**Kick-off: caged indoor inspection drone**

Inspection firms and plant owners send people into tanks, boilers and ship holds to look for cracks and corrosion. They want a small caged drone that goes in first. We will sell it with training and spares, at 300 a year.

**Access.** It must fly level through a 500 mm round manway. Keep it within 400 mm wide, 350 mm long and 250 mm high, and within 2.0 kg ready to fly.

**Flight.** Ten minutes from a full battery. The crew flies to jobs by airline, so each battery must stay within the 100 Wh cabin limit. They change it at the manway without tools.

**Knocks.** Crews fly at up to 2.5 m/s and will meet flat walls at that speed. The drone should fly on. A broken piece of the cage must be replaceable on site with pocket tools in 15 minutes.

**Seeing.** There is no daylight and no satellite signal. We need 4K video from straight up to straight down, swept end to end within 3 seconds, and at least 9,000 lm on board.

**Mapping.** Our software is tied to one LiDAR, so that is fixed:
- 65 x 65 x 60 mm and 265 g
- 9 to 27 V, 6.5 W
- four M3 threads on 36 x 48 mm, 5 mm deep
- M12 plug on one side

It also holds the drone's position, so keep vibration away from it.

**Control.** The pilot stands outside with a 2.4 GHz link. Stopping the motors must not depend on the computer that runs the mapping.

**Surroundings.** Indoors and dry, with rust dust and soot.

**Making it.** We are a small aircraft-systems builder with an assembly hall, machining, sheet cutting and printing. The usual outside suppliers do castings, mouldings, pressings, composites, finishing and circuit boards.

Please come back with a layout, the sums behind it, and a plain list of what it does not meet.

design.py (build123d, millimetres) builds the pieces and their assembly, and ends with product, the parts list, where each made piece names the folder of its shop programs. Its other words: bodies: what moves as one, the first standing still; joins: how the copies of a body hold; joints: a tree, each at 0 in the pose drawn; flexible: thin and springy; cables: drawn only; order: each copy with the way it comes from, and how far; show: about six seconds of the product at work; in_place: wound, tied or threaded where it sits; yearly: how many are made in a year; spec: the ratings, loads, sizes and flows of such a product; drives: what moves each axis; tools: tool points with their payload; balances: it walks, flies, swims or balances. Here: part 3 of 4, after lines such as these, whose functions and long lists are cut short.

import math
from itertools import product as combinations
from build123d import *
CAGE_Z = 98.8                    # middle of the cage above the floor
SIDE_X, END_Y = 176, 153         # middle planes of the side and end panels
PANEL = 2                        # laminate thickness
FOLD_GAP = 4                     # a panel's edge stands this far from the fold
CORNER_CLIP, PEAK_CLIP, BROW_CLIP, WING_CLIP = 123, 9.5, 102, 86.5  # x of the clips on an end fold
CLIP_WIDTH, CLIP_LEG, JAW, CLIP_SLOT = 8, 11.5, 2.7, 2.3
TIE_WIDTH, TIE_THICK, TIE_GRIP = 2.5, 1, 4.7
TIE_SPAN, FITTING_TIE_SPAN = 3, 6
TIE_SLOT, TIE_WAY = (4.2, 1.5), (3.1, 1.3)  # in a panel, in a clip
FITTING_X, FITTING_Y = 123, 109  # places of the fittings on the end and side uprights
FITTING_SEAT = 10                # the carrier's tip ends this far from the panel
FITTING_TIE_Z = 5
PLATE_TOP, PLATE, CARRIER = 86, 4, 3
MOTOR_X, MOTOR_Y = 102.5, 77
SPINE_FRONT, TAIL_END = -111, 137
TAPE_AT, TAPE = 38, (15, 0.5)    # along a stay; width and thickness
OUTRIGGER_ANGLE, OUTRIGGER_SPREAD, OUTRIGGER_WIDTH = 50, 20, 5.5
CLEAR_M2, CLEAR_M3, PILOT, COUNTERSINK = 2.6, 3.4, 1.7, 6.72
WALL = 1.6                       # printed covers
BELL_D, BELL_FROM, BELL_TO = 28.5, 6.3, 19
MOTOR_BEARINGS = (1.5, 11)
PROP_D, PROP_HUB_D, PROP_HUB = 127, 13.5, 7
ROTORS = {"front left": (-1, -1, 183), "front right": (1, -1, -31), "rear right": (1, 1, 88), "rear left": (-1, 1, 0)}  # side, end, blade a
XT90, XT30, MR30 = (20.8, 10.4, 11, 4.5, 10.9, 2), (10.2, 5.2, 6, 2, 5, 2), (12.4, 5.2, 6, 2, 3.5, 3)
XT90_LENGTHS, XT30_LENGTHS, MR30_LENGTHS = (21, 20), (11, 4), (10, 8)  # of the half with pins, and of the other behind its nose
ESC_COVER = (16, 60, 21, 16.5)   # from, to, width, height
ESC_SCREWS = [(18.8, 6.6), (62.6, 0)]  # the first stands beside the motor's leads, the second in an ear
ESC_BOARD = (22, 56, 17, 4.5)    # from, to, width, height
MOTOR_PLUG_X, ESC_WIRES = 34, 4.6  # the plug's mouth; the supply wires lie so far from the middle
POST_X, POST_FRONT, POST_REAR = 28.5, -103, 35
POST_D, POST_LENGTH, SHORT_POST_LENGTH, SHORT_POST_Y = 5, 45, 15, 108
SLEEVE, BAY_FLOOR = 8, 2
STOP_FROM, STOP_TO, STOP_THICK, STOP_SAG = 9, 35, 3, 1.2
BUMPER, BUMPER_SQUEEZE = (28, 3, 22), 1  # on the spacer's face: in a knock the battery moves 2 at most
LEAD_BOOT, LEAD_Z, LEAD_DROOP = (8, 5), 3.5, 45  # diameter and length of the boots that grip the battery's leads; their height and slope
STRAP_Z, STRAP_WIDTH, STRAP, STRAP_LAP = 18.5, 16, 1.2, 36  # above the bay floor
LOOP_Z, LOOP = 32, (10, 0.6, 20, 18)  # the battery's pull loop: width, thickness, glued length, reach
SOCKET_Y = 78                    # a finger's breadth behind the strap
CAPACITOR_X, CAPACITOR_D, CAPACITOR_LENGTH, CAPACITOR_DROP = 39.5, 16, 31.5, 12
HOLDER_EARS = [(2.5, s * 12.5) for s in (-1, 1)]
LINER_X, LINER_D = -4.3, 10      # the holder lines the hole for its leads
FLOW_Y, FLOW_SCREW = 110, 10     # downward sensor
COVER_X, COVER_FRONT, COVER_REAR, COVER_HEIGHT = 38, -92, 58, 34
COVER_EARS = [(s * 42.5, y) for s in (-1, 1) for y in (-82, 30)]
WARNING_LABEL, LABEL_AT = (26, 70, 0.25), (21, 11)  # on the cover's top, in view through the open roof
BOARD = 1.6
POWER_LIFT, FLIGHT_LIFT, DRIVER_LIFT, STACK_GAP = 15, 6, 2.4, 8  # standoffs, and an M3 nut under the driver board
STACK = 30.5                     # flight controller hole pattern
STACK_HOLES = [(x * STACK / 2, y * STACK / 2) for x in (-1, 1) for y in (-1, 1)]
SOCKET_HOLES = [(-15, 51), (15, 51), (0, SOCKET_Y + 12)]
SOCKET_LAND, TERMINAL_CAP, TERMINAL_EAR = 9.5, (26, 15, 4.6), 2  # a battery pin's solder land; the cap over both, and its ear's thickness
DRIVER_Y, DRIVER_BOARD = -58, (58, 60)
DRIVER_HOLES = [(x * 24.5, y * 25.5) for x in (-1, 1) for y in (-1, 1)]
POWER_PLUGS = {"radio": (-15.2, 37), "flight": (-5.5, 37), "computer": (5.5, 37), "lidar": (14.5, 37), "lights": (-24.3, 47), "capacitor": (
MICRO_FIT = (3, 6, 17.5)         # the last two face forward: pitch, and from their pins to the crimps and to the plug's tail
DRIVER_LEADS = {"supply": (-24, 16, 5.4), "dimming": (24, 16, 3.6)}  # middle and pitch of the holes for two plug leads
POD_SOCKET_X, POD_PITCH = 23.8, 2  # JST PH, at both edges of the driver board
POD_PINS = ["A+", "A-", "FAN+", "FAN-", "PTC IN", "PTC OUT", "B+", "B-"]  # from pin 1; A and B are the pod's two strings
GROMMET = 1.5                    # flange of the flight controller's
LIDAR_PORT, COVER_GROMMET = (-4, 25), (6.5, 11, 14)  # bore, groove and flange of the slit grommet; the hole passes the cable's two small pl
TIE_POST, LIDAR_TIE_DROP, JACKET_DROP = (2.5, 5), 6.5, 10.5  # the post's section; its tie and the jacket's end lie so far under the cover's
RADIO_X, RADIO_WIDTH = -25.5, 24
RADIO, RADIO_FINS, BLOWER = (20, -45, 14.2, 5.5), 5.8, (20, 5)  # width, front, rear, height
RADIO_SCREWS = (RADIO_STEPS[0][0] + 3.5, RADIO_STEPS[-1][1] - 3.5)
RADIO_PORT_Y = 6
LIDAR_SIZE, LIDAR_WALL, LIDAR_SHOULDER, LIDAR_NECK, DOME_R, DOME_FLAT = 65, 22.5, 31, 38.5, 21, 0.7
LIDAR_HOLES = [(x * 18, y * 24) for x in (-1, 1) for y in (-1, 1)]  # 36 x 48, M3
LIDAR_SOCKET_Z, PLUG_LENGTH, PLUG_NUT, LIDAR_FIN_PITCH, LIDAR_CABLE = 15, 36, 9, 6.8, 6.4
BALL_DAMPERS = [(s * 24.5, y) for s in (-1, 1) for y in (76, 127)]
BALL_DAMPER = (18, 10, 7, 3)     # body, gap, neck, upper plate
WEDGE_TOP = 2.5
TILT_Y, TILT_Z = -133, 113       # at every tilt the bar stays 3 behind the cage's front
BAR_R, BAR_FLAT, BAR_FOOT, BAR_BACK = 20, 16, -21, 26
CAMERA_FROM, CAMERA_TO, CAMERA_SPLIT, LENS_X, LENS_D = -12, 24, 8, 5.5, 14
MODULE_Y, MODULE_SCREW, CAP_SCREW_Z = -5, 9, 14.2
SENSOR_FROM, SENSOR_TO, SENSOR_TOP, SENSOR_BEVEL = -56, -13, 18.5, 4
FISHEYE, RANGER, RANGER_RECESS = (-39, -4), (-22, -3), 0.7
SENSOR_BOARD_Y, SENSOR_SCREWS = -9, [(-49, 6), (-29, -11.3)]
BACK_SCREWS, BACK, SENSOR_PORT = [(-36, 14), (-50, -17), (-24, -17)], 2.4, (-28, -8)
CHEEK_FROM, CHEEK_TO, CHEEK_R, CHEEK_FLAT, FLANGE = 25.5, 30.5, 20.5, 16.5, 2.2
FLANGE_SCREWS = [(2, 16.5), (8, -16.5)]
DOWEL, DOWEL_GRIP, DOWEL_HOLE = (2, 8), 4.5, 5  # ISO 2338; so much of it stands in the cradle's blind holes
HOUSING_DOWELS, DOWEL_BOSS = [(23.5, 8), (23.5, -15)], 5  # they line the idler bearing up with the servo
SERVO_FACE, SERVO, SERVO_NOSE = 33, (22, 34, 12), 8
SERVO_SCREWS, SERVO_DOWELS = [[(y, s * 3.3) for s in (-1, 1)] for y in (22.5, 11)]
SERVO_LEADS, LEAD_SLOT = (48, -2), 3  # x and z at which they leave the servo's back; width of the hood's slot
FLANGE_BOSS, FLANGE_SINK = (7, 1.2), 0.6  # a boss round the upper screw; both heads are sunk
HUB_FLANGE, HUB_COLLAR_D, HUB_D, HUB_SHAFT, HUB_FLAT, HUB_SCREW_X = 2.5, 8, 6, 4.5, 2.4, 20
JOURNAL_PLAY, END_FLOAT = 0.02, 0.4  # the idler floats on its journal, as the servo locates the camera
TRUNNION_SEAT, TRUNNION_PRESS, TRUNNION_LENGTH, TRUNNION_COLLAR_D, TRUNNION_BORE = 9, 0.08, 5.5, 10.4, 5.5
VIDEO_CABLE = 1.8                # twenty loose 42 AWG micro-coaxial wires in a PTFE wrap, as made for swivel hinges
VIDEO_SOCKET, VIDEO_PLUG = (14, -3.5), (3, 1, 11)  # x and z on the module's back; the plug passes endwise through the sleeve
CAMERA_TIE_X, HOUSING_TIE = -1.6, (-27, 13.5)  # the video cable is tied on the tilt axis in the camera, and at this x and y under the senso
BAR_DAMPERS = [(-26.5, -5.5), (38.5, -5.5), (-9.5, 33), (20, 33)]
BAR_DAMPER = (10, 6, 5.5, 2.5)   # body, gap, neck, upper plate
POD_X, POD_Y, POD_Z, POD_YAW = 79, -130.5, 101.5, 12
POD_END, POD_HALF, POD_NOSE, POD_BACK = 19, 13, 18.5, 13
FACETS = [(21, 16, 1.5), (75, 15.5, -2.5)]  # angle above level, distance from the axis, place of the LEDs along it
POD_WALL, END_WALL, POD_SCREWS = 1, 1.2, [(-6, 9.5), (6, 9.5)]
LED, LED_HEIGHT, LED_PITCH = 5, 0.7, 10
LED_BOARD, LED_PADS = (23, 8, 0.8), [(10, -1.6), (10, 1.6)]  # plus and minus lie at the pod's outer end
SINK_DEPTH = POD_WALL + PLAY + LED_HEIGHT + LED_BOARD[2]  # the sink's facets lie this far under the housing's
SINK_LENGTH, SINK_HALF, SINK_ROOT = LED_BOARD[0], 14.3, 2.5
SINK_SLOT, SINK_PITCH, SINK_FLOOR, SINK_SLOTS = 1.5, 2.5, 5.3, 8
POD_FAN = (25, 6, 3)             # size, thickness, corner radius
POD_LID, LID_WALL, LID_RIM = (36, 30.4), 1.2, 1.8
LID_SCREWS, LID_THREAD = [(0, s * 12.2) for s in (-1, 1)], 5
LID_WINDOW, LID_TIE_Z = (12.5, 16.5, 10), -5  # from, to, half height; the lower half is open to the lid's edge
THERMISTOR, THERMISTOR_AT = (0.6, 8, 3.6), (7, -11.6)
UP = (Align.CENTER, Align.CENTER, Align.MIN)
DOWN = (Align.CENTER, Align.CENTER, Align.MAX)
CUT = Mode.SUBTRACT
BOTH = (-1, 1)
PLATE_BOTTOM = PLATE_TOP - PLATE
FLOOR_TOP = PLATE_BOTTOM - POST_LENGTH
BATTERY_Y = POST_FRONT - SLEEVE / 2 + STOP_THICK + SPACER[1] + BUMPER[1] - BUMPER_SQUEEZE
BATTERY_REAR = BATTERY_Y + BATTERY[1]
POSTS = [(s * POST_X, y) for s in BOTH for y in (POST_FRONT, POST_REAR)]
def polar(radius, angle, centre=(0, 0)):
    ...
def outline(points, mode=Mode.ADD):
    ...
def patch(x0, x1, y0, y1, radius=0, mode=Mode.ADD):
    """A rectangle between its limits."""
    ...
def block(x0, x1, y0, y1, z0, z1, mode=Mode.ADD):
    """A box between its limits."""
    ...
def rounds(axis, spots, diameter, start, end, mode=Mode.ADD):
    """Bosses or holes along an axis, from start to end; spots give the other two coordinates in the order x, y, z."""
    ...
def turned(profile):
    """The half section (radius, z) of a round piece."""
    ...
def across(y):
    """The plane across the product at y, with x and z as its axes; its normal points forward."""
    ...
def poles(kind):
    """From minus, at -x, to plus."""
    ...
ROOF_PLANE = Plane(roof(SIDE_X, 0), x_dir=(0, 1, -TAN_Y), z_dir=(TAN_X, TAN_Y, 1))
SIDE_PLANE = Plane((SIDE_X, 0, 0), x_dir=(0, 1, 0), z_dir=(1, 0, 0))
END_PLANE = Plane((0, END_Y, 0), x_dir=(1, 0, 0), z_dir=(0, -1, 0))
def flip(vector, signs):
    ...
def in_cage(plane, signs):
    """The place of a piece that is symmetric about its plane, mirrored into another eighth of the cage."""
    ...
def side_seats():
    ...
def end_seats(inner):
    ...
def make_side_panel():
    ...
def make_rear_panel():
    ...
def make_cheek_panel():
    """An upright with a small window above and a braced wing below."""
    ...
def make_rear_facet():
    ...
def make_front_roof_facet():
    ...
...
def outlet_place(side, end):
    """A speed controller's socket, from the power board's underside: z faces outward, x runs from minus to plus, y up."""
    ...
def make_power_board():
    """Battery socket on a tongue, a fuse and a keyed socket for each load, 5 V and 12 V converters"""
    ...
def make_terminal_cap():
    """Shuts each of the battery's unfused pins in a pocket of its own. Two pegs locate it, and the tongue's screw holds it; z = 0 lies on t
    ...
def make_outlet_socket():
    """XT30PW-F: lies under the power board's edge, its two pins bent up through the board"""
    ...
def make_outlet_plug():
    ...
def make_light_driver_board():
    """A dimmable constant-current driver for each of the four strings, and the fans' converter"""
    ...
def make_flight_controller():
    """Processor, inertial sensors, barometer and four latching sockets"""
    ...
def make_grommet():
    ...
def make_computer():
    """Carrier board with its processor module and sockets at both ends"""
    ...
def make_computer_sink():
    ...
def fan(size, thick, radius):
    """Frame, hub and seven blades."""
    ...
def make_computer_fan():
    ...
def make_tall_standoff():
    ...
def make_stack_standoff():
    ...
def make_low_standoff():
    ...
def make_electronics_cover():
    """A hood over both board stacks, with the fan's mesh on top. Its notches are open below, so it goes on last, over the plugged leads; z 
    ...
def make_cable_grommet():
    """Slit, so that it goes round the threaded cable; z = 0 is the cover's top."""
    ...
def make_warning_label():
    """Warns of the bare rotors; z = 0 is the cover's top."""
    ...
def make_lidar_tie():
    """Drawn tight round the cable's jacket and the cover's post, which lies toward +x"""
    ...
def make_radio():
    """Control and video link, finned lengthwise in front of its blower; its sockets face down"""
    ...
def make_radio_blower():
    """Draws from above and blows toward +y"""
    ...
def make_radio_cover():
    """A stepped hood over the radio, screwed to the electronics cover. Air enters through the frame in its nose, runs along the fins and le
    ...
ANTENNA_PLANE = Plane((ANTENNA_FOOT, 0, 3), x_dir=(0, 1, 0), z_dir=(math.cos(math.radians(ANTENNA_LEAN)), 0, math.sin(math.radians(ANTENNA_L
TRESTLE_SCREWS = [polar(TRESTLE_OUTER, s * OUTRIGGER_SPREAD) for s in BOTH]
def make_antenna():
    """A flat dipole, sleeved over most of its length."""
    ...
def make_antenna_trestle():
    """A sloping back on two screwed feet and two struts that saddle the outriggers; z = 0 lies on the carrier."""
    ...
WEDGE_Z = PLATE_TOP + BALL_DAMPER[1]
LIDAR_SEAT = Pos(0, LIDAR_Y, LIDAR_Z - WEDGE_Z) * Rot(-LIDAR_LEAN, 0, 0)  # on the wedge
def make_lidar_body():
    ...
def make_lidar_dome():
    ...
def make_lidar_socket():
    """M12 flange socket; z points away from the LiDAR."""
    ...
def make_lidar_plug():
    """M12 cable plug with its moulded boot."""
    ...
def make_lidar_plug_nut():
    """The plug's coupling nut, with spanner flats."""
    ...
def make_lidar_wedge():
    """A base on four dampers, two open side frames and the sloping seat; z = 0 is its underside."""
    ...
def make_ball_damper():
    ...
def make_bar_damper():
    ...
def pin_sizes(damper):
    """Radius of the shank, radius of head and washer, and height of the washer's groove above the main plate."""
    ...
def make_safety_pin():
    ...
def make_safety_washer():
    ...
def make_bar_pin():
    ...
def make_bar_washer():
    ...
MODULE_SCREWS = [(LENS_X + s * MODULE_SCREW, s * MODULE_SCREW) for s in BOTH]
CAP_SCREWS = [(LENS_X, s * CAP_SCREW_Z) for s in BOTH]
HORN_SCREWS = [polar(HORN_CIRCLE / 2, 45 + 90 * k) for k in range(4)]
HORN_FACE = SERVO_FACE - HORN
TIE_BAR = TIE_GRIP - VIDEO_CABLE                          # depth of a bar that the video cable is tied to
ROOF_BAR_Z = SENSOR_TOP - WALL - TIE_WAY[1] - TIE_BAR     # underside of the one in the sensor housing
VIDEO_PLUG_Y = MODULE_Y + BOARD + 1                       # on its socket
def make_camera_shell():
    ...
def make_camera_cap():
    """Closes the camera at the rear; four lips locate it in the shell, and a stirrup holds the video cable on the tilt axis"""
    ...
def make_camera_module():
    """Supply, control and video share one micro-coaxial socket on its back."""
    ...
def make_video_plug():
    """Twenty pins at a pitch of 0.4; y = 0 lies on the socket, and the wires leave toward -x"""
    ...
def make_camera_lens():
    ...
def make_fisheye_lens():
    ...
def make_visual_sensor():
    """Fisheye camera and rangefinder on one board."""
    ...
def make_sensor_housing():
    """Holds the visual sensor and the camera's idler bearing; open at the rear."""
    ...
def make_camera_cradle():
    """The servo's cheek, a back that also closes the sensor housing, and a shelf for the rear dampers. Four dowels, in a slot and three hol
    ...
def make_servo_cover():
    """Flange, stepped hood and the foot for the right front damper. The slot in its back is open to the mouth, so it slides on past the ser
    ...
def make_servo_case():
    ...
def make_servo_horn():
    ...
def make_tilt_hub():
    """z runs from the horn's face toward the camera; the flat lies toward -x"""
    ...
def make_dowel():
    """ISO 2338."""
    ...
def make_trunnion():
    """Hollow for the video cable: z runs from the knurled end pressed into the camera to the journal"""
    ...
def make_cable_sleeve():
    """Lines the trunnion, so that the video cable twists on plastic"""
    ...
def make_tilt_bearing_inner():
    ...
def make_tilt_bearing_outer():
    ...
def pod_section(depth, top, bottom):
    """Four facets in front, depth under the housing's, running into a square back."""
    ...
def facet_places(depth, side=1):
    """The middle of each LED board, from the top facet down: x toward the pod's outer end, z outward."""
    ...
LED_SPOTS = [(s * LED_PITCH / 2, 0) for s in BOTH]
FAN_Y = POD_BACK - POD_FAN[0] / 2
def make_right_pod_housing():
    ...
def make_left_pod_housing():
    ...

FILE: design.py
def make_pod_lid():
    """Closes the fins into ducts and keeps the fan in; a tie on its bridge takes the pull off the LEDs' leads. Both windows are notched to the edge, so it goes on over the finished harness."""
    (width, height), (near, far, half), face = POD_LID, LID_WINDOW, POD_BACK + LID_WALL
    with BuildPart() as lid:
        with BuildSketch(across(POD_BACK)):
            RectangleRounded(width, height, 1)
        extrude(amount=-LID_WALL - LID_RIM)
        with BuildSketch(across(face)):
            RectangleRounded(2 * far, height - 1.8, 0.5)
        extrude(amount=-LID_RIM, mode=CUT)
        for s in BOTH:  # windows, notches, bridge and holes
            block(s * near, s * far, POD_BACK, face, -half, half, CUT)
            block(s * near, s * width / 2, POD_BACK, face + LID_RIM, -half, 0, CUT)
        block(-3, 3, face, face + TIE_WAY[1] + LID_WALL, LID_TIE_Z - TIE_SPAN / 2, LID_TIE_Z + TIE_SPAN / 2)
        block(-TIE_WAY[0] / 2, TIE_WAY[0] / 2, face, face + TIE_WAY[1], LID_TIE_Z - TIE_SPAN, LID_TIE_Z + TIE_SPAN, CUT)
        rounds("y", LID_SCREWS, CLEAR_M2, POD_BACK, face, CUT)
    return lid.part


def slot_root(z):
    """How far forward a slot at this height goes, to the half millimetre, leaving a wall under the facets."""
    reach = [((abs(z) + SINK_SLOT / 2) * math.sin(math.radians(a)) - distance + SINK_DEPTH + SINK_ROOT) / math.cos(math.radians(a)) for a, distance, _ in FACETS]
    return round(2 * max(reach)) / 2


SINK_SLOT_Z = [SINK_FLOOR - SINK_HALF + SINK_SLOT / 2 + k * SINK_PITCH for k in range(SINK_SLOTS)]


def make_pod_heat_sink():
    """Carries four LED boards in front and fins behind"""
    with BuildPart() as sink:
        with BuildSketch(Plane.YZ):
            outline(pod_section(SINK_DEPTH, SINK_HALF, SINK_HALF))
            for z in SINK_SLOT_Z:
                patch(slot_root(z), POD_BACK + 1, z - SINK_SLOT / 2, z + SINK_SLOT / 2, mode=CUT)
        extrude(amount=SINK_LENGTH / 2, both=True)
        rounds("z", POD_SCREWS, 3, -SINK_HALF, SINK_SLOT_Z[0], CUT)
        rounds("z", POD_SCREWS, 2.5, *SINK_SLOT_Z[:2], CUT)
        rounds("y", LID_SCREWS, 2, POD_BACK - LID_THREAD, POD_BACK, CUT)
        rounds("y", LID_SCREWS, 1.6, POD_BACK - LID_THREAD - 1, POD_BACK, CUT)
    return sink.part


def make_pod_fan():
    return fan(*POD_FAN)


def make_thermistor():
    with BuildPart() as film:
        Box(*THERMISTOR)
    return film.part


def make_led_board():
    with BuildPart() as board:
        with BuildSketch():
            RectangleRounded(*LED_BOARD[:2], 1)
        extrude(amount=LED_BOARD[2])
    return board.part


def make_led():
    with BuildPart() as led:
        with BuildSketch():
            RectangleRounded(LED, LED, 0.4)
        extrude(amount=LED_HEIGHT)
    return led.part


# ---------------------------------------------------------------- Fasteners

def button_screw(length):
    """ISO 7380 M3."""
    with BuildPart() as screw:
        revolve(turned([(0, -length), (1.15, -length), (1.5, 0.36 - length), (1.5, 0), (2.85, 0), (2.85, 0.25), (2.6, 0.66), (2, 1.25), (1.15, 1.65), (0, 1.65)]), Axis.Z)
        with BuildSketch(Plane.XY.offset(1.65)):
            RegularPolygon(1, 6, major_radius=False)
        extrude(amount=-1, mode=CUT)
    return screw.part


def countersunk_screw(length):
    """ISO 10642 M3; z = 0 is the top of its head."""
    r = COUNTERSINK / 2
    with BuildPart() as screw:
        revolve(turned([(0, -length), (1.15, -length), (1.5, 0.36 - length), (1.5, 1.5 - r), (r, 0), (0, 0)]), Axis.Z)
        with BuildSketch():
            RegularPolygon(1, 6, major_radius=False)
        extrude(amount=-1.1, mode=CUT)
    return screw.part


def cap_screw(length):
    """ISO 4762 M2."""
    with BuildPart() as screw:
        revolve(turned([(0, -length), (0.75, -length), (1, 0.24 - length), (1, 0), (1.9, 0), (1.9, 1.8), (1.75, 2), (0, 2)]), Axis.Z)
        with BuildSketch(Plane.XY.offset(2)):
            RegularPolygon(0.75, 6, major_radius=False)
        extrude(amount=-1.1, mode=CUT)
    return screw.part


def forming_screw(length):
    """Pan head, 2.2, for plastics."""
    with BuildPart() as screw:
        revolve(turned([(0, -length), (0.2, -length), (1.1, 1.76 - length), (1.1, 0), (2.1, 0), (2.1, 1.06), (1.4, 1.83), (0, 1.83)]), Axis.Z)
        with BuildSketch(Plane.XY.offset(1.83)):
            Rectangle(2.2, 0.5)
            Rectangle(0.5, 2.2)
        extrude(amount=-1, mode=CUT)
    return screw.part


def locknut(d, flats, body, height):
    """ISO 7040."""
    with BuildPart() as nut:
        with BuildSketch():
            RegularPolygon(flats / 2, 6, major_radius=False)
        extrude(amount=body)
        with Locations((0, 0, body)):
            Cone(0.47 * flats, 0.4 * flats, height - body, align=UP)
        Cylinder(d / 2, height, align=UP, mode=CUT)
    return nut.part


def make_stack_nut():
    """ISO 4032 M3."""
    with BuildPart() as nut:
        with BuildSketch():
            RegularPolygon(2.75, 6, major_radius=False)
        extrude(amount=DRIVER_LIFT)
        revolve(turned([(1.5, 0), (2.75, 0), (3.3, 0.44), (3.3, DRIVER_LIFT - 0.44), (2.75, DRIVER_LIFT), (1.5, DRIVER_LIFT)]), Axis.Z, mode=Mode.INTERSECT)
    return nut.part


def make_insert():
    with BuildPart() as insert:
        Cylinder(2, 4, align=DOWN)
        Cylinder(1.5, 4, align=DOWN, mode=CUT)
    return insert.part


# ---------------------------------------------------------------- Places in the product

OVER = Rot(180, 0, 0)                                       # head down
TO_REAR, TO_FRONT = Rot(-90, 0, 0), Rot(90, 0, 0)           # z toward +y, toward -y
TO_RIGHT, TO_LEFT = Rot(0, 90, 0), Rot(0, -90, 0)           # z toward +x, toward -x
INBOARD = [Rot(0, 0, 0), Rot(0, 0, 180)]                    # x toward the middle, on the left and on the right
DECK, BAR, WEDGE = Pos(0, 0, PLATE_TOP), Pos(0, TILT_Y, TILT_Z), Pos(0, 0, WEDGE_Z)
MOTORS = [Pos(0, 0, PLATE_BOTTOM) * arm * OVER for arm in ARMS]
PROPS = [Pos(side * MOTOR_X, end * MOTOR_Y, PLATE_BOTTOM - BELL_TO) * Rot(0, 0, angle) * OVER for side, end, angle in ROTORS.values()]
PODS = [Pos(0, 0, POD_Z) * pod_place(side) for side in BOTH]
LED_BOARDS = [pod * place for side, pod in zip(BOTH, PODS) for place in facet_places(SINK_DEPTH, side)]
LID_TIE = Plane((0, POD_BACK + LID_WALL + TIE_WAY[1] + TIE_GRIP, LID_TIE_Z + TIE_SPAN / 2), x_dir=(0, 0, -1), z_dir=(-1, 0, 0))
BAY_SIDES = [Pos(-POST_X, 0, FLOOR_TOP), Pos(POST_X, POST_FRONT + POST_REAR, FLOOR_TOP) * Rot(0, 0, 180)]
SAFETY_PINS, BAR_PINS = [DECK * Pos(*BALL_DAMPERS[k]) for k in (0, 3)], [DECK * Pos(x, TILT_Y + y) for x, y in BAR_DAMPERS[2:]]
TAIL_TIE = Plane((0, TAIL_END, PLATE_BOTTOM), x_dir=(0, 0, 1), z_dir=(1, 0, 0))
TRESTLES = [Pos(side * MOTOR_X, MOTOR_Y, PLATE_TOP + CARRIER) * Rot(0, 0, 90 - side * (90 - OUTRIGGER_ANGLE)) for side in BOTH]
LIDAR = WEDGE * LIDAR_SEAT
LIDAR_SOCKET = LIDAR * Pos(0, -LIDAR_SIZE / 2, LIDAR_SOCKET_Z) * TO_FRONT
LIDAR_PLUG = LIDAR_SOCKET * Pos(0, 0, 3.5)
POWER_Z, DRIVER_Z, COVER_TOP = PLATE_TOP + POWER_LIFT, PLATE_TOP + DRIVER_LIFT, PLATE_TOP + COVER_HEIGHT
FLIGHT_Z, COMPUTER_Z = POWER_Z + BOARD + FLIGHT_LIFT + GROMMET, DRIVER_Z + BOARD + STACK_GAP
SOCKET = Pos(0, SOCKET_Y, POWER_Z - XT90_LENGTHS[0])
OUTLETS = [Pos(0, 0, POWER_Z) * outlet_place(side, end) for side, end, _ in ROTORS.values()]
FRONT_STACK = [(x, DRIVER_Y + y) for x, y in DRIVER_HOLES]
HUB = BAR * Pos(HORN_FACE, 0, 0) * TO_LEFT
VIDEO_TIES = [BAR * Plane((CAMERA_TIE_X, VIDEO_CABLE / 2 + TIE_BAR, TIE_SPAN / 2), x_dir=(0, 0, -1), z_dir=(-1, 0, 0)).location,
              BAR * Plane((HOUSING_TIE[0], HOUSING_TIE[1] - TIE_SPAN / 2, ROOF_BAR_Z - VIDEO_CABLE), x_dir=(0, 1, 0), z_dir=(1, 0, 0)).location]

# Facets: the eighth of the cage that each lies in, its name, and its inner clip
FACET_SEATS = ([((x, 1, z), "Rear facet", PEAK_CLIP) for z in (1, -1) for x in BOTH] + [((x, -1, 1), "Front roof facet", BROW_CLIP) for x in BOTH]
               + [((x, -1, -1), "Front floor facet", WING_CLIP) for x in BOTH])
CLIP_SEATS = [(signs, point, legs) for signs, _, inner in FACET_SEATS for point, legs in side_seats() + end_seats(inner)]
CLIPS = [in_cage(Plane(point, x_dir=down + over, z_dir=(down + over).cross(over - down)), signs) for signs, point, (down, over) in CLIP_SEATS]
FITTING_SEATS = [((x, y, 1), plane) for x, y in combinations(BOTH, BOTH) for plane in (
    Plane((SIDE_X - PANEL / 2, FITTING_Y, PLATE_TOP - CAGE_Z), x_dir=(-1, 0, 0), z_dir=(0, 1, 0)),
    Plane((FITTING_X, END_Y - PANEL / 2, PLATE_TOP - CAGE_Z), x_dir=(0, -1, 0), z_dir=(-1, 0, 0)))]
FITTINGS = [in_cage(plane, signs) for signs, plane in FITTING_SEATS]

if __name__ == "__main__":
    side_panel, cheek_panel, rear_facet, roof_facet, floor_facet = make_side_panel(), make_cheek_panel(), make_rear_facet(), make_front_roof_facet(), make_front_floor_facet()
    clip, fitting, clip_tie, fitting_tie, carrier = make_corner_clip(), make_cage_fitting(), make_clip_tie(), make_fitting_tie(), make_cage_carrier()
    motor_base, stator, bell, shaft = make_motor_base(), make_motor_stator(), make_motor_bell(), make_motor_shaft()
    inner_ring, outer_ring, prop_cw, prop_ccw = make_motor_bearing_inner(), make_motor_bearing_outer(), make_propeller_cw(), make_propeller_ccw()
    esc, esc_cover, bay_post, short_post, bay_side = make_speed_controller(), make_controller_cover(), make_bay_post(), make_short_post(), make_bay_side()
    tall_standoff, stack_standoff, low_standoff, grommet, insert = make_tall_standoff(), make_stack_standoff(), make_low_standoff(), make_grommet(), make_insert()
    motor_plug, outlet_socket, outlet_plug, dowel = make_motor_plug(), make_outlet_socket(), make_outlet_plug(), make_dowel()
    antenna, trestle, ball_damper, bar_damper = make_antenna(), make_antenna_trestle(), make_ball_damper(), make_bar_damper()
    sink, led_board, led, pod_fan, pod_lid, thermistor = make_pod_heat_sink(), make_led_board(), make_led(), make_pod_fan(), make_pod_lid(), make_thermistor()
    roof_pad, stay_tape, lidar_pin, lidar_washer, bar_pin, bar_washer = make_roof_pad(), make_stay_tape(), make_safety_pin(), make_safety_washer(), make_bar_pin(), make_bar_washer()
    m3 = {length: button_screw(length) for length in (5, 6, 8, 10, 12)}
    m2 = {length: cap_screw(length) for length in (5, 8, 12)}
    short_screw, long_screw, flush_screw, prop_nut, stack_nut = forming_screw(6.5), forming_screw(9.5), countersunk_screw(10), locknut(5, 8, 4.7, 6.2), make_stack_nut()
    assembly = Compound(children=[
        DECK * make_main_plate(),  # Main plate-1
        *[DECK * Rot(0, 0, turn) * carrier for turn in (180, 0)],  # Cage carrier
        *[place * motor_base for place in MOTORS],  # Motor base
        *[place * stator for place in MOTORS],  # Motor stator
        *[place * bell for place in MOTORS],  # Motor bell
        *[place * shaft for place in MOTORS],  # Motor shaft
        *[place * Pos(0, 0, z) * inner_ring for place in MOTORS for z in MOTOR_BEARINGS],  # Motor bearing inner
        *[place * Pos(0, 0, z) * outer_ring for place in MOTORS for z in MOTOR_BEARINGS],  # Motor bearing outer
        *[DECK * arm * Pos(*spot, CARRIER) * m3[10] for arm in ARMS for spot in MOTOR_SCREWS],  # Motor screw
        *[place * prop_cw for place in PROPS[0::2]],  # Propeller CW
        *[place * prop_ccw for place in PROPS[1::2]],  # Propeller CCW
        *[place * Pos(0, 0, PROP_HUB) * prop_nut for place in PROPS],  # Propeller nut
        *[DECK * arm * esc for arm in ARMS],  # Speed controller
        *[DECK * arm * MOTOR_PLUG.location * motor_plug for arm in ARMS],  # Motor plug
        *[DECK * arm * esc_cover for arm in ARMS],  # Controller cover
        *[DECK * arm * Pos(*spot, -PLATE) * OVER * long_screw for arm in ARMS for spot in ESC_SCREWS],  # Controller cover screw
        *[Pos(*spot, FLOOR_TOP) * bay_post for spot in POSTS],  # Bay post
        *[Pos(s * POST_X, SHORT_POST_Y, PLATE_BOTTOM - SHORT_POST_LENGTH) * short_post for s in BOTH],  # Short post
        *[DECK * Pos(*spot) * m3[10] for spot in [*POSTS, *[(s * POST_X, SHORT_POST_Y) for s in BOTH]]],  # Post screw
        *[Pos(s * POST_X, SHORT_POST_Y, PLATE_BOTTOM - SHORT_POST_LENGTH) * OVER * m3[5] for s in BOTH],  # Tether screw
        *[place * bay_side for place in BAY_SIDES],  # Bay side
        Pos(0, POST_FRONT, FLOOR_TOP) * make_bay_stop(),  # Bay stop-1
        Pos(0, BATTERY_Y + BUMPER_SQUEEZE, FLOOR_TOP + (STOP_FROM + STOP_TO) / 2) * make_battery_bumper(),  # Battery bumper-1
        Pos(0, 0, FLOOR_TOP) * make_bay_floor(),  # Bay floor-1
        *[Pos(*spot, FLOOR_TOP - BAY_FLOOR) * OVER * m3[8] for spot in POSTS],  # Floor screw
        Pos(0, BATTERY_Y, FLOOR_TOP) * make_battery(),  # Battery-1
        Pos(0, BATTERY_REAR, FLOOR_TOP + LOOP_Z) * make_pull_loop(),  # Pull loop-1
        Pos(0, 0, FLOOR_TOP + STRAP_Z) * make_battery_strap(),  # Battery strap-1
        *[Pos(s * STACK / 2, 0, PLATE_BOTTOM) * roof_pad for s in BOTH],  # Roof pad
        SOCKET * make_battery_socket(),  # Battery socket-1
        SOCKET * make_battery_plug(),  # Battery plug-1
        Pos(CAPACITOR_X, 0, PLATE_BOTTOM) * make_capacitor_holder(),  # Capacitor holder-1
        Pos(CAPACITOR_X, 0, PLATE_BOTTOM - CAPACITOR_DROP) * make_capacitor(),  # Capacitor-1
        *[DECK * Pos(CAPACITOR_X + x, y) * long_screw for x, y in HOLDER_EARS],  # Holder screw
        DECK * Pos(0, FLOW_Y) * make_flow_sensor(),  # Flow sensor-1
        *[Pos(0, FLOW_Y + s * FLOW_SCREW, PLATE_BOTTOM) * OVER * m2[8] for s in BOTH],  # Flow sensor screw
        Pos(0, 0, POWER_Z) * make_power_board(),  # Power board-1
        *[place * outlet_socket for place in OUTLETS],  # Outlet socket
        *[place * outlet_plug for place in OUTLETS],  # Outlet plug
        Pos(0, DRIVER_Y, DRIVER_Z) * make_light_driver_board(),  # Light driver board-1
        Pos(0, 0, FLIGHT_Z) * make_flight_controller(),  # Flight controller-1
        *[Pos(*spot, FLIGHT_Z) * grommet for spot in STACK_HOLES],  # Grommet
        Pos(0, DRIVER_Y, COMPUTER_Z) * make_computer(),  # Computer-1
        Pos(5, DRIVER_Y, COMPUTER_Z + BOARD + 3) * make_computer_sink(),  # Computer sink-1
        Pos(5, DRIVER_Y, COMPUTER_Z + BOARD + 10) * make_computer_fan(),  # Computer fan-1
        *[DECK * Pos(*spot) * tall_standoff for spot in STACK_HOLES + SOCKET_HOLES],  # Tall standoff
        *[Pos(*spot, PLATE_BOTTOM) * OVER * flush_screw for spot in STACK_HOLES + SOCKET_HOLES],  # Standoff screw
        *[Pos(*spot, POWER_Z + BOARD) * m3[6] for spot in SOCKET_HOLES[:2]],  # Board screw
        Pos(0, 0, POWER_Z + BOARD) * make_terminal_cap(),  # Terminal cap-1
        Pos(*SOCKET_HOLES[-1], POWER_Z + BOARD + TERMINAL_EAR) * m3[8],  # Tongue screw-1
        *[Pos(*spot, POWER_Z + BOARD) * low_standoff for spot in STACK_HOLES],  # Low standoff
        *[Pos(*spot, FLIGHT_Z + BOARD + GROMMET) * m3[8] for spot in STACK_HOLES],  # Flight controller screw
        *[Pos(*spot, PLATE_BOTTOM) * OVER * m3[12] for spot in FRONT_STACK],  # Stack screw
        *[DECK * Pos(*spot) * stack_nut for spot in FRONT_STACK],  # Stack nut
        *[Pos(*spot, DRIVER_Z + BOARD) * stack_standoff for spot in FRONT_STACK],  # Stack standoff
        *[Pos(*spot, COMPUTER_Z + BOARD) * m3[5] for spot in FRONT_STACK],  # Computer screw
        DECK * make_electronics_cover(),  # Electronics cover-1
        *[DECK * Pos(*spot) * OVER * insert for spot in COVER_EARS],  # Insert
        *[Pos(*spot, PLATE_BOTTOM) * OVER * m3[8] for spot in COVER_EARS],  # Cover screw
        Pos(*LIDAR_PORT, COVER_TOP) * make_cable_grommet(),  # Cable grommet-1
        Pos(*LABEL_AT, COVER_TOP) * make_warning_label(),  # Warning label-1
        Pos(*LIDAR_PORT, COVER_TOP - LIDAR_TIE_DROP) * make_lidar_tie(),  # LiDAR tie-1
        Pos(RADIO_X, 0, COVER_TOP) * make_radio(),  # Radio-1
        Pos(RADIO_X, RADIO[2] - BLOWER[0] / 2, COVER_TOP + RADIO[3]) * make_radio_blower(),  # Radio blower-1
        Pos(RADIO_X, 0, COVER_TOP) * make_radio_cover(),  # Radio cover-1
        *[Pos(RADIO_X, y, COVER_TOP - WALL) * OVER * short_screw for y in RADIO_SCREWS],  # Radio screw
        *[place * trestle for place in TRESTLES],  # Antenna trestle
        *[place * ANTENNA_PLANE.location * antenna for place in TRESTLES],  # Antenna
        *[place * Pos(*spot, -CARRIER) * OVER * long_screw for place in TRESTLES for spot in TRESTLE_SCREWS],  # Trestle screw
        *[DECK * stay_place(side) * Pos(TAPE_AT, 0) * stay_tape for side in BOTH],  # Stay tape
        TAIL_TIE.location * fitting_tie,  # Tail tie-1
        *[DECK * Pos(*spot) * ball_damper for spot in BALL_DAMPERS],  # Ball damper
        *[place * lidar_pin for place in SAFETY_PINS],  # Safety pin
        *[place * Pos(0, 0, pin_sizes(BALL_DAMPER)[2]) * turn * lidar_washer for place, turn in zip(SAFETY_PINS, INBOARD)],  # Safety washer
        WEDGE * make_lidar_wedge(),  # LiDAR wedge-1
        LIDAR * make_lidar_body(),  # LiDAR body-1
        LIDAR * Pos(0, 0, LIDAR_NECK) * make_lidar_dome(),  # LiDAR dome-1
        LIDAR_SOCKET * make_lidar_socket(),  # LiDAR socket-1
        LIDAR_PLUG * make_lidar_plug(),  # LiDAR plug-1
        LIDAR_PLUG * make_lidar_plug_nut(),  # LiDAR plug nut-1
        *[LIDAR * Pos(*spot, -WEDGE_TOP) * OVER * m3[6] for spot in LIDAR_HOLES],  # LiDAR screw
        *[DECK * Pos(x, TILT_Y + y) * bar_damper for x, y in BAR_DAMPERS],  # Bar damper
        *[place * bar_pin for place in BAR_PINS],  # Bar pin
        *[place * Pos(0, 0, pin_sizes(BAR_DAMPER)[2]) * turn * bar_washer for place, turn in zip(BAR_PINS, INBOARD)],  # Bar washer
        BAR * make_camera_cradle(),  # Camera cradle-1
        *[BAR * Pos(SERVO_FACE - DOWEL_GRIP, *spot) * TO_RIGHT * dowel for spot in SERVO_DOWELS],  # Servo dowel
        *[BAR * Pos(SENSOR_TO + DOWEL_GRIP, *spot) * TO_LEFT * dowel for spot in HOUSING_DOWELS],  # Housing dowel
        BAR * make_sensor_housing(),  # Sensor housing-1
        BAR * make_visual_sensor(),  # Visual sensor-1
        BAR * Pos(FISHEYE[0], 2 - BAR_FLAT, FISHEYE[1]) * TO_FRONT * make_fisheye_lens(),  # Fisheye lens-1
        *[BAR * Pos(x, SENSOR_BOARD_Y + BOARD, z) * TO_REAR * short_screw for x, z in SENSOR_SCREWS],  # Sensor screw
        *[BAR * Pos(x, BAR_BACK + BACK, z) * TO_REAR * long_screw for x, z in BACK_SCREWS],  # Cradle screw
        BAR * make_servo_case(),  # Servo case-1
        BAR * make_servo_horn(),  # Servo horn-1

        *[BAR * Pos(CHEEK_FROM, *spot) * TO_LEFT * m2[12] for spot in SERVO_SCREWS],  # Servo screw
        BAR * make_servo_cover(),  # Servo cover-1
        *[BAR * Pos(CHEEK_TO + FLANGE - FLANGE_SINK, *spot) * TO_RIGHT * short_screw for spot in FLANGE_SCREWS],  # Flange screw
        HUB * make_tilt_hub(),  # Tilt hub-1
        *[HUB * Pos(*spot, HUB_FLANGE) * m2[5] for spot in HORN_SCREWS],  # Horn screw
        BAR * Pos(HUB_SCREW_X, 0, -HUB_D) * OVER * m2[8],  # Hub screw-1
        BAR * make_camera_shell(),  # Camera shell-1
        BAR * make_camera_cap(),  # Camera cap-1
        BAR * make_camera_module(),  # Camera module-1
        BAR * Pos(VIDEO_SOCKET[0], VIDEO_PLUG_Y, VIDEO_SOCKET[1]) * make_video_plug(),  # Video plug-1
        *[place * clip_tie for place in VIDEO_TIES],  # Video tie
        BAR * Pos(LENS_X, 2 - BAR_FLAT, 0) * TO_FRONT * make_camera_lens(),  # Camera lens-1
        *[BAR * Pos(x, MODULE_Y + BOARD, z) * TO_REAR * short_screw for x, z in MODULE_SCREWS],  # Module screw
        *[BAR * Pos(x, CAMERA_SPLIT + 2, z) * TO_REAR * short_screw for x, z in CAP_SCREWS],  # Cap screw
        BAR * Pos(CAMERA_FROM + TRUNNION_LENGTH, 0, 0) * TO_LEFT * make_trunnion(),  # Trunnion-1
        BAR * Pos(CAMERA_FROM + TRUNNION_LENGTH + 0.5, 0, 0) * TO_LEFT * make_cable_sleeve(),  # Cable sleeve-1
        BAR * Pos(SENSOR_TO - END_FLOAT, 0, 0) * TO_LEFT * make_tilt_bearing_inner(),  # Tilt bearing inner-1
        BAR * Pos(SENSOR_TO - END_FLOAT, 0, 0) * TO_LEFT * make_tilt_bearing_outer(),  # Tilt bearing outer-1
        PODS[0] * make_left_pod_housing(),  # Left pod housing-1
        PODS[1] * make_right_pod_housing(),  # Right pod housing-1
        *[pod * sink for pod in PODS],  # Pod heat sink
        *[place * led_board for place in LED_BOARDS],  # LED board
        *[place * Pos(*spot, LED_BOARD[2]) * led for place in LED_BOARDS for spot in LED_SPOTS],  # LED
        *[pod * Pos(side * (SINK_LENGTH + THERMISTOR[0]) / 2, *THERMISTOR_AT) * thermistor for side, pod in zip(BOTH, PODS)],  # Thermistor
        *[pod * Pos(-side * SINK_LENGTH / 2, FAN_Y, 0) * Rot(0, -side * 90, 0) * pod_fan for side, pod in zip(BOTH, PODS)],  # Pod fan
        *[pod * pod_lid for pod in PODS],  # Pod lid
        *[pod * Pos(x, POD_BACK + LID_WALL, z) * TO_REAR * m2[5] for pod in PODS for x, z in LID_SCREWS],  # Lid screw
        *[pod * LID_TIE.location * clip_tie for pod in PODS],  # Lead tie
        *[pod * Pos(*spot, PLATE_BOTTOM - POD_Z) * OVER * m3[10] for pod in PODS for spot in POD_SCREWS],  # Pod screw
        *[place * fitting for place in FITTINGS],  # Cage fitting
        *[place * Pos(FITTING_SEAT, CARRIER) * OVER * clip_tie for place in FITTINGS],  # Carrier tie
        *[place * Pos(TIE_GRIP - PANEL, FITTING_TIE_Z) * Rot(0, 0, 90) * fitting_tie for place in FITTINGS],  # Fitting tie
        *[in_cage(SIDE_PLANE, (s, 1, 1)) * side_panel for s in BOTH],  # Side panel
        in_cage(END_PLANE, (1, 1, 1)) * make_rear_panel(),  # Rear panel-1
        *[in_cage(END_PLANE, (s, -1, 1)) * cheek_panel for s in BOTH],  # Cheek panel
        *[in_cage(ROOF_PLANE, signs) * rear_facet for signs, _, _ in FACET_SEATS[:4]],  # Rear facet
        *[in_cage(ROOF_PLANE, signs) * roof_facet for signs, _, _ in FACET_SEATS[4:6]],  # Front roof facet
        *[in_cage(ROOF_PLANE, signs) * floor_facet for signs, _, _ in FACET_SEATS[6:]],  # Front floor facet
        *[place * clip for place in CLIPS],  # Corner clip
        *[place * CLIP_LEGS[1] * Pos(FOLD_GAP, -JAW) * clip_tie for place in CLIPS],  # Wall tie
        *[place * CLIP_LEGS[0] * Pos(FOLD_GAP, -JAW) * clip_tie for place in CLIPS],  # Facet tie
    ])

# ---------------------------------------------------------------- Wiring

ABOVE, BELOW, FRONT, REAR, LEFT, RIGHT = (0, 0, 1), (0, 0, -1), (0, -1, 0), (0, 1, 0), (-1, 0, 0), (1, 0, 0)
BLACK, RED, WHITE = "black rubber", "red rubber", "white rubber"


def axis_of(place, way=ABOVE):
    return [round(v, 4) for v in ((place * Pos(*way)).position - place.position).normalized()]


def via(point, way, place=DECK, body="airframe"):
    """A point of a cable and its heading there, given from the top of the main plate or in another place's frame."""
    return [body, [round(v, 2) for v in (place * Pos(*point)).position], axis_of(place, way)]


def cable(d, finish, *through):
    return {"d": d, "finish": finish, "through": list(through)}


POWER_TOP, DRIVER_TOP = POWER_LIFT + BOARD, DRIVER_LIFT + BOARD
SOCKET_Z, COMPUTER_TOP = FLIGHT_Z + BOARD + 1.5 - PLATE_TOP, COMPUTER_Z + BOARD + 4 - PLATE_TOP
LOFT_Z = COVER_HEIGHT - WALL - 1.8  # leads cross above the flight controller
COMPUTER_REAR, COMPUTER_FRONT = DRIVER_Y + DRIVER_BOARD[1] / 2 - 3, DRIVER_Y - DRIVER_BOARD[1] / 2
from_plug = lambda name: via((*POWER_PLUGS[name], POWER_TOP + 4.5), ABOVE)
onto_computer = lambda x: [via((x, COMPUTER_REAR + 10, LOFT_Z), FRONT), via((x, COMPUTER_REAR, COMPUTER_TOP), BELOW)]
into_computer = lambda x: via((x, COMPUTER_FRONT, COMPUTER_TOP - 2), REAR)
from_radio = lambda x, y: via((RADIO_X + x, RADIO_PORT_Y + y, COVER_HEIGHT), BELOW)
from_jacket = lambda x, y, way: via((LIDAR_PORT[0] + x, LIDAR_PORT[1] + y, COVER_HEIGHT - JACKET_DROP), way)


def rotor_cables(side, end, arm, outlet):
    """The motor's three leads round the arm's edge to their plug; supply from the outlet's plug and signal from the flight controller, in at the inner end."""
    place, hand, stop, height, cables = DECK * arm, side * end, ESC_BOARD[1], MOTOR_PLUG.origin.Z, []
    for k, (pole, _) in zip((-1, 0, 1), poles(MR30)):
        lane = 1.85 * k
        loop = [((9, -lane, -7.1), RIGHT), ((16.3 + lane, 7.3, -7.4), REAR), ((15.6 + lane, 14.4, -0.6), (-0.4, 0, 1)), ((9.4 + lane, 7.3, 7), (0, -1, 0.05)),
                ((16.7, lane, height + 0.4), RIGHT), ((MOTOR_PLUG_X - MR30_LENGTHS[0], pole, height), RIGHT)]
        cables.append(cable(1.8, BLACK, *[via(flip(point, (1, -hand, 1)), flip(way, (1, -hand, 1)), place) for point, way in loop]))
    for (x, _), sign in zip(poles(XT30), BOTH):
        outer = sign * hand < 0
        way = [((53.4, 19.5, 8), (0.25, 1, -0.3))] if outer else [((50.4, 22.5, 9.8), (0.05, 1, -0.1)), ((44.6, 37, 8), (-0.2, 1, -0.3)), ((48.6, 47.6, 3), (0.75, 0.7, -0.25))]
        cables.append(cable(3, BLACK, via((x, 0, XT30_LENGTHS[0]), ABOVE, outlet), *[via(flip(point, (side, end, 1)), flip(to, (side, end, 1))) for point, to in way],
                            via((stop, -sign * ESC_WIRES, 2), (-1, -hand * 0.25 * outer, 0), place)))
    cables.append(cable(1.2, BLACK, via((side * 19, end * 7, SOCKET_Z), (side, 0, 0)), via((side * 31.5, end * 17.5, 22.5), (side * 0.2, end * 0.5, -1)), via((side * 38, end * 20, 10), (side, end * 0.2, -0.4)),
                        via((side * 41.5, end * 36, 8.5), (-side * 0.1, end, -0.2)), via((ESC_COVER[1] + 1, -hand * 7.6, 2), (-1, -hand * 0.2, -0.1), place), via((stop, -hand * 7.6, 2), LEFT, place)))
    return cables


def pod_cables(side, pod):
    """Two strings of two boards, fan and thermistor; each wire leaves through the lid and ends on its own pin of the pod's plug."""
    boards, inward = [pod * place for place in facet_places(SINK_DEPTH, side)][::side], (-side, 0, 0)
    pad = lambda board, pole, way: via((SINK_LENGTH / 2 - 0.5, LED_PADS[pole][1], LED_BOARD[2] + 0.1), way, board)
    window, bridge = (LID_WINDOW[0] + LID_WINDOW[1]) / 2, POD_BACK + 2 * LID_WALL + TIE_WAY[1]

    def to_pin(name):
        y = side * (POD_PINS.index(name) - (len(POD_PINS) - 1) / 2) * POD_PITCH
        return [via((side * (57.5 + y / 2), -97, 8.5), (-side * 0.3, 1, 0)), via((side * (43.5 + y / 4), DRIVER_Y - 10 + y / 2, 8.6 + y / 10), (-side * 0.35, 1, 0)),
                *[via((side * (POD_SOCKET_X + x), DRIVER_Y + y, DRIVER_TOP + 3), inward) for x in (6.5, 2)]]

    def leave(k, z):
        """Out through the outer window and under the tie."""
        return [via((side * window, POD_BACK - 1, z), REAR, pod), via((0, bridge + 0.55 + 1.05 * (k // 2), LID_TIE_Z + 0.6 - 1.2 * (k % 2)), inward, pod)]

    cables = [cable(1.1, BLACK, pad(board, k % 2, RIGHT), *leave(k, side * (6 - 3.5 * k)), *to_pin(name)) for k, (board, name) in enumerate(zip(boards, ("A+", "A-", "B+", "B-")))]
    cables += [cable(1.1, BLACK, pad(first, 1, RIGHT), pad(second, 0, LEFT)) for first, second in (boards[:2], boards[2:])]
    for k, (sense, supply) in enumerate((("PTC IN", "FAN+"), ("PTC OUT", "FAN-"))):
        cables.append(cable(0.8, BLACK, via((side * (SINK_LENGTH + THERMISTOR[0]) / 2, THERMISTOR_AT[0] - k, THERMISTOR_AT[1] + 1), (side, 0.6, 0.6), pod), *leave(4 + k, k - 9), *to_pin(sense)))
        cables.append(cable(0.8, BLACK, via((-side * window, POD_BACK, k - 8), REAR, pod), *to_pin(supply)))
    return cables


def micro_fit(name, pin):
    """Through the plug in one of the power board's two Micro-Fit sockets; pin 0 is plus."""
    (x, y), (pitch, crimp, tail) = POWER_PLUGS[name], MICRO_FIT
    return [via((x + (0.5 - pin) * pitch, y - back, POWER_TOP + 3.5), REAR) for back in (tail, crimp)]


def driver_lead(name, pin):
    x, y, pitch = DRIVER_LEADS[name]
    return via((x, DRIVER_Y + y + (pin - 0.5) * pitch, DRIVER_TOP), ABOVE)


def antenna_cable(side, trestle):
    """From the radio down to a loop under the power board that lets the cover lift; then out under the LiDAR, across the tail, along the stay and over the motor."""
    stay, lane = DECK * stay_place(side), 3.2 + side
    return cable(1.6, BLACK, from_radio(-6, 2 * side), via((-34.9, RADIO_PORT_Y - 4 + 2 * side, 20), (0, -0.2, -1)), via((-25, 2 + 2 * side, lane), RIGHT), via((-3, -9 + side, lane), RIGHT),
                 via((8 - side, 3, lane), REAR), via((-side * 6, 50, lane), (-side * 0.2, 1, 0)), via((-side * 13, SOCKET_Y - 8, 2), REAR), via((-side * 12, 122, 2), REAR),
                 via((0, TAIL_END - TIE_GRIP / 2 + side, 1), (side, 0, 0)), via((side * 24, TAIL_END + 0.5, 2), (side, 0, 0)),
                 *[via((TAPE_AT + s * TAPE[0] / 2, 0, 0.85), RIGHT, stay) for s in BOTH], via((side * 100, 96, 9), (side, 0, 0)), via((0, 8, 0), ABOVE, trestle * ANTENNA_PLANE.location))


def battery_lead(pole, finish):
    """Hangs from its boot in a slack loop and rises into the plug, so that the battery's travel in a knock never draws it tight."""
    boot, steps = polar(LEAD_BOOT[1], -LEAD_DROOP, (BATTERY_REAR, FLOOR_TOP + LEAD_Z - PLATE_TOP)), 6
    radius = (SOCKET_Y - boot[0]) / (1 + math.sin(math.radians(LEAD_DROOP)))
    centre, angles = polar(radius, 90 - LEAD_DROOP, boot), [(k / steps - 1) * (90 + LEAD_DROOP) for k in range(steps + 1)]
    loop = [via((pole, *polar(radius, angle, centre)), (0, *polar(1, angle + 90))) for angle in angles]
    return cable(5.5, finish, *loop, via((pole, 0, -XT90_LENGTHS[1]), ABOVE, SOCKET))


def video_cable():
    """A turn of slack in the camera lets its cap come off. Between its two ties the bundle is free for 90 mm, along the tilt axis and round a loop, to take the twist."""
    (x, z), (tie_x, tie_y), roof_z = VIDEO_SOCKET, HOUSING_TIE, ROOF_BAR_Z - VIDEO_CABLE / 2
    turning = [((x - VIDEO_PLUG[0] / 2, VIDEO_PLUG_Y + 0.5, z), LEFT), ((-0.5, 6, -6), (-0.1, 0.9, -0.1)), ((9, 16.5, -4), (1, 0, 0.4)), ((16, 8, 0.5), (-0.1, -1, 0.2)),
               ((7, 0, 0), LEFT), ((CAMERA_TIE_X, 0, 0), LEFT)]
    fixed = [((-43, 0, 0), LEFT), ((-52.5, 6.5, 5.5), (-0.1, 1, 0.9)), ((-43, tie_y, roof_z), RIGHT), ((tie_x + 2, tie_y, roof_z), RIGHT), ((-17.5, 13, 5), (0.1, -0.1, -0.9)),
             ((SENSOR_PORT[0] + 4.5, BAR_BACK, SENSOR_PORT[1] - 0.5), (0.1, 0.9, -0.2))]
    return cable(VIDEO_CABLE, BLACK, *[via(point, way, BAR, "camera") for point, way in turning], *[via(point, way, BAR) for point, way in fixed], into_computer(-14))


# Rails, all returning to the battery's minus
#   18.5 V, battery, 30 A in hover; the flight controller reads the four current sensors and holds the sum to 110 A, for seconds.
#   Two 6 mm2 leads -> XT90-S plug (the isolator; minus at its cut corners) -> capped pins -> power board, whose copper bears 125 A -> a fuse for each of:
#     four speed controllers (30 A, XT30, 2.5 mm2), capacitor (10 A time-lag, Micro-Fit, 1 mm2), light driver board (6.3 A, Micro-Fit, 1 mm2),
#     LiDAR (1 A, JST GH 3 pins), radio with its blower (1 A, JST GH 2 pins),
#     5 V 0.4 A, converter (3 A), JST GH 6 pins: flight controller with the downward sensor
#     12 V 1.6 A, converter (3 A), JST GH 4 pins: computer, whose own 5 V outlets feed its fan, both cameras and the tilt servo (6 W at stall)
#   The plug's first contact charges the capacitor through 5.6 ohms: 3.8 A and 0.09 A2s, in a fuse that melts at 100 A2s or more.
#   Light driver board: 1.25 A at 12 V four times, one constant-current driver for each string of four LEDs, 59 W and 10,480 lm in all; 5 V 0.25 A, converter (3 A), for both pod fans
# The lights are dark until the flight controller sends pulses. These pass through each pod's PTC thermistor,
# which turns that pod down from 80 C by itself. With a lead open, the flight controller dead or the fans' 5 V gone, the pod stays dark.
# Each motor: three phases on an MR30 plug from its 45 A controller, limited to 30 A, which the flight controller commands on a signal lead. The motor's own 20 AWG leads carry 9 A in hover.
# The tilt servo and its encoder: supply, return and bus wires to the computer. LiDAR and radio: Ethernet to the computer.
# Stop: sticks, arming and motor cut go from the radio straight to the flight controller (S.Bus), past the computer. Loss of that signal lands the aircraft,
# and loss of the flight controller's switches all four controllers off. The rotors stay disarmed after the battery is plugged in, until the pilot arms them.
CABLES = [
    *[battery_lead(pole, finish) for (pole, _), finish in zip(poles(XT90), (BLACK, RED))],
    *[cable(2, finish, via((CAPACITOR_X - 2, 1.8 - 3.6 * pin, -PLATE - CAPACITOR_DROP), ABOVE), via((CAPACITOR_X + LINER_X - 0.6, 1.3 - 2.6 * pin, -PLATE / 2), ABOVE),
            via((33.6 - 2.1 * pin, 1.3 - 2.6 * pin, POWER_TOP - 3), ABOVE), via((29 - 3 * pin, 11, POWER_TOP + 5.5), (-0.3, 1, 0)), *micro_fit("capacitor", pin)) for pin, finish in enumerate((RED, BLACK))],
    *[c for (side, end, _), arm, outlet in zip(ROTORS.values(), ARMS, OUTLETS) for c in rotor_cables(side, end, arm, outlet)],
    *[cable(2, finish, driver_lead("supply", pin), via((-29.5, -41.5 + 5.4 * pin, 10.3), (-0.75, 0.6, 0.2)), via((-33.5 + 2.1 * pin, -27 + 3 * pin, 15), (0.15, 1, 0.45)),
            via((-27 - 2.2 * pin, -8, POWER_TOP + 5), (0.2, 1, 0)),
            via((-23 - 3 * pin, 14, POWER_TOP + 5), REAR), *micro_fit("lights", pin)) for pin, finish in enumerate((RED, BLACK))],
    *[cable(1, finish, driver_lead("dimming", pin), via((31.5, -40 + 3.6 * pin, 11), (0.3, 0.4, 1)), via((24, -29 + 1.2 * pin, 25), (-1, 0.2, 0.3)), via((7 + 1.2 * pin, -19, SOCKET_Z), REAR))
      for pin, finish in enumerate((WHITE, BLACK))],
    *[c for side, pod in zip(BOTH, PODS) for c in pod_cables(side, pod)],
    cable(1.8, RED, from_plug("flight"), via((-1, 35.5, 28), (0.9, -0.4, 0.4)), via((5.5, 29, 27.5), (0.3, -0.9, -0.2)), via((6, 19, SOCKET_Z), FRONT)),
    cable(1.2, WHITE, via((-5, -19, SOCKET_Z), FRONT), onto_computer(-5)[1]),
    cable(2.2, RED, from_plug("computer"), via((9.5, 33, 29.5), (0.8, -0.9, 0.5)), via((11.5, 19, 30.5), (-0.1, -1, -0.1)), via((2.5, -20.5, 30.5), (-0.1, -1, -0.1)), onto_computer(3)[1]),
    cable(1.8, RED, from_radio(-1, 3), via((-29, 20, 27.5), REAR), via((-29, 44, 28), REAR), via((-21, 52, 28.5), RIGHT), via((-14, 45, 28), FRONT), via((*POWER_PLUGS["radio"], POWER_TOP + 4.5), BELOW)),
    cable(1.2, WHITE, from_radio(2, 3), via((-25, 18, 27.5), (-0.1, 0.6, 0)), via((-25.5, 42, 30.5), (0.4, 1, 0)), via((-18, 48, 30.5), (1, -0.1, 0)), via((-12.5, 38, 30), (-0.3, -1, -0.1)),
          via((-16, 26.5, 28), (0.3, -0.9, -0.2)), via((-8, 19, SOCKET_Z), (0.4, -1, 0))),
    cable(1.8, "blue rubber", from_radio(2, -3), via((-23.5, -5, 27.5), FRONT), via((-27, -47, 27), FRONT), via((-21, -54, 27), RIGHT), via((-15, -41, 27), REAR), onto_computer(-14)[1]),
    *[antenna_cable(side, trestle) for side, trestle in zip(BOTH, TRESTLES)],
    cable(1.4, WHITE, via((4, FLOW_Y - FLOW_SCREW - 3, 4), FRONT), via((13, SOCKET_Y, 6), (-0.1, -1, 0.1)), via((16.5, COVER_REAR + 2, 13), (0.2, -0.7, 1)), via((18.5, 46, 26.5), (0.2, -1, 0.4)),
          via((27.5, 10, 30), (-0.1, -0.6, -0.1)), via((19, 0, SOCKET_Z), LEFT)),
    cable(LIDAR_CABLE, BLACK, via((0, 0, PLUG_LENGTH), ABOVE, LIDAR_PLUG), via((-6.5, 20, 88), (-0.7, -1, -0.2)), via((-15, 7.5, 70.5), BELOW),
          via((*LIDAR_PORT, COVER_HEIGHT + 1), BELOW), via((*LIDAR_PORT, COVER_HEIGHT - JACKET_DROP), BELOW)),
    cable(1.4, RED, from_jacket(0, 1.5, (0.3, 0.3, -1)), via((2.5, 28.5, 18), (1, 0.1, -0.2)), via((11, 31, 21), (0.6, 0.9, 1)), via((5, 44.5, 27), (-0.2, 0.9, 0)),
          via((13.5, 54.5, 28), (1, -0.1, 0.2)), via((19.5, 43, 30), (-0.4, -1, -0.1)), via((*POWER_PLUGS["lidar"], POWER_TOP + 4.5), BELOW)),
    cable(1.8, "blue rubber", from_jacket(0.5, -1.5, (0.4, 0, -1)), via((5, 24.5, 18.5), (0.9, 0.2, 0)), via((17, 27.5, 24), (1, -0.1, 0.8)), via((24.5, 20, 30), (0.3, -0.9, 0.2)),
          via((12, -6, 30.5), FRONT), *onto_computer(10)),
    video_cable(),
    cable(2, BLACK, via((FISHEYE[0], SENSOR_BOARD_Y + 5, -4), REAR, BAR), via((SENSOR_PORT[0] - 3, BAR_BACK, SENSOR_PORT[1]), (0.6, 1, -0.2), BAR), into_computer(-18)),
    *[cable(1.1, finish, via((SERVO_LEADS[0] + lane, SERVO[1] - SERVO_NOSE, SERVO_LEADS[1]), REAR, BAR), via((33, COVER_FRONT - 7 + lane, 20), (-1, 0.1, -0.3)), into_computer(16 + lane))
      for lane, finish in ((-1.3, BLACK), (0, RED), (1.3, WHITE))],
]

# ---------------------------------------------------------------- The product

def copies(name, numbers):
    return [f"{name}-{n}" for n in (range(1, numbers + 1) if isinstance(numbers, int) else numbers)]


def group_of(name, size, k):
    """The k-th run of size copies, counted from 1."""
    return copies(name, range(size * (k - 1) + 1, size * k + 1))


def put(names, way, travel):
    return {"put": [names] if isinstance(names, str) else names, "from": list(way), "travel": travel}


def made(name, material, finish):
    return {name: {"folder": name.lower().replace(" ", "_"), "material": material, "finish": finish}}


def tapped(d, pitch, start, end, male=False):
    return {"male": male, "d": d, "pitch": pitch, "from": list(start), "to": list(end)}


CARBON = "phenolic laminate"
CARBON_BLACK, NYLON_BLACK, BLUE = "#252528 plastic", "#333337 plastic", "#2a4c78 paint"
MOTOR = "brushless outrunner motor 2207 1900KV 18.5 V 700 W"
SERVO_UNIT = "smart micro servo 12 x 34 x 25, metal gears 250:1, magnetic encoder, 5 V 0.35 Nm"
LIDAR_UNIT = "LiDAR 360 x 59 degrees, 65 x 65 x 60, 9 to 27 V 6.5 W"
LIDAR_LEAD = "M12 cable plug, 12 pins"
RADIO_UNIT = "control and video radio 2.4 GHz with S.Bus output, heat sink and blower fan, 7 to 26 V 4 W"
CAMERA_UNIT = "4K camera module 1/1.7 inch with lens and micro-coaxial socket, 5 V 1.5 W"
SENSOR_UNIT = "fisheye odometry camera with rangefinder, 5 V 1 W"
COMPUTER_UNIT = "single-board computer with heat sink and fan, 12 V 10 W"
FLIGHT_UNIT = "flight controller 30.5 x 30.5 with grommets, 5 V 1 W"
TIE = {"bought": "cable tie 2.5 x 100", "material": "PA6", "finish": "black plastic", "flexible": True, "grams": 0.12}
ROTOR_NUMBERS = range(1, 5)
PROPELLERS = ["Propeller CW-1", "Propeller CCW-1", "Propeller CW-2", "Propeller CCW-2"]
FACET_COPIES = copies("Rear facet", 4) + copies("Front roof facet", 2) + copies("Front floor facet", 2)
POD_COPIES = ["Left pod housing-1", "Right pod housing-1"]


def wall_of(signs, side):
    """The copy of the side or end panel in that eighth of the cage."""
    n = 1 + (signs[0] > 0)
    return f"Side panel-{n}" if side else "Rear panel-1" if signs[1] > 0 else f"Cheek panel-{n}"


def turning(n):
    return [f"Motor bell-{n}", f"Motor shaft-{n}", *group_of("Motor bearing inner", 2, n)]
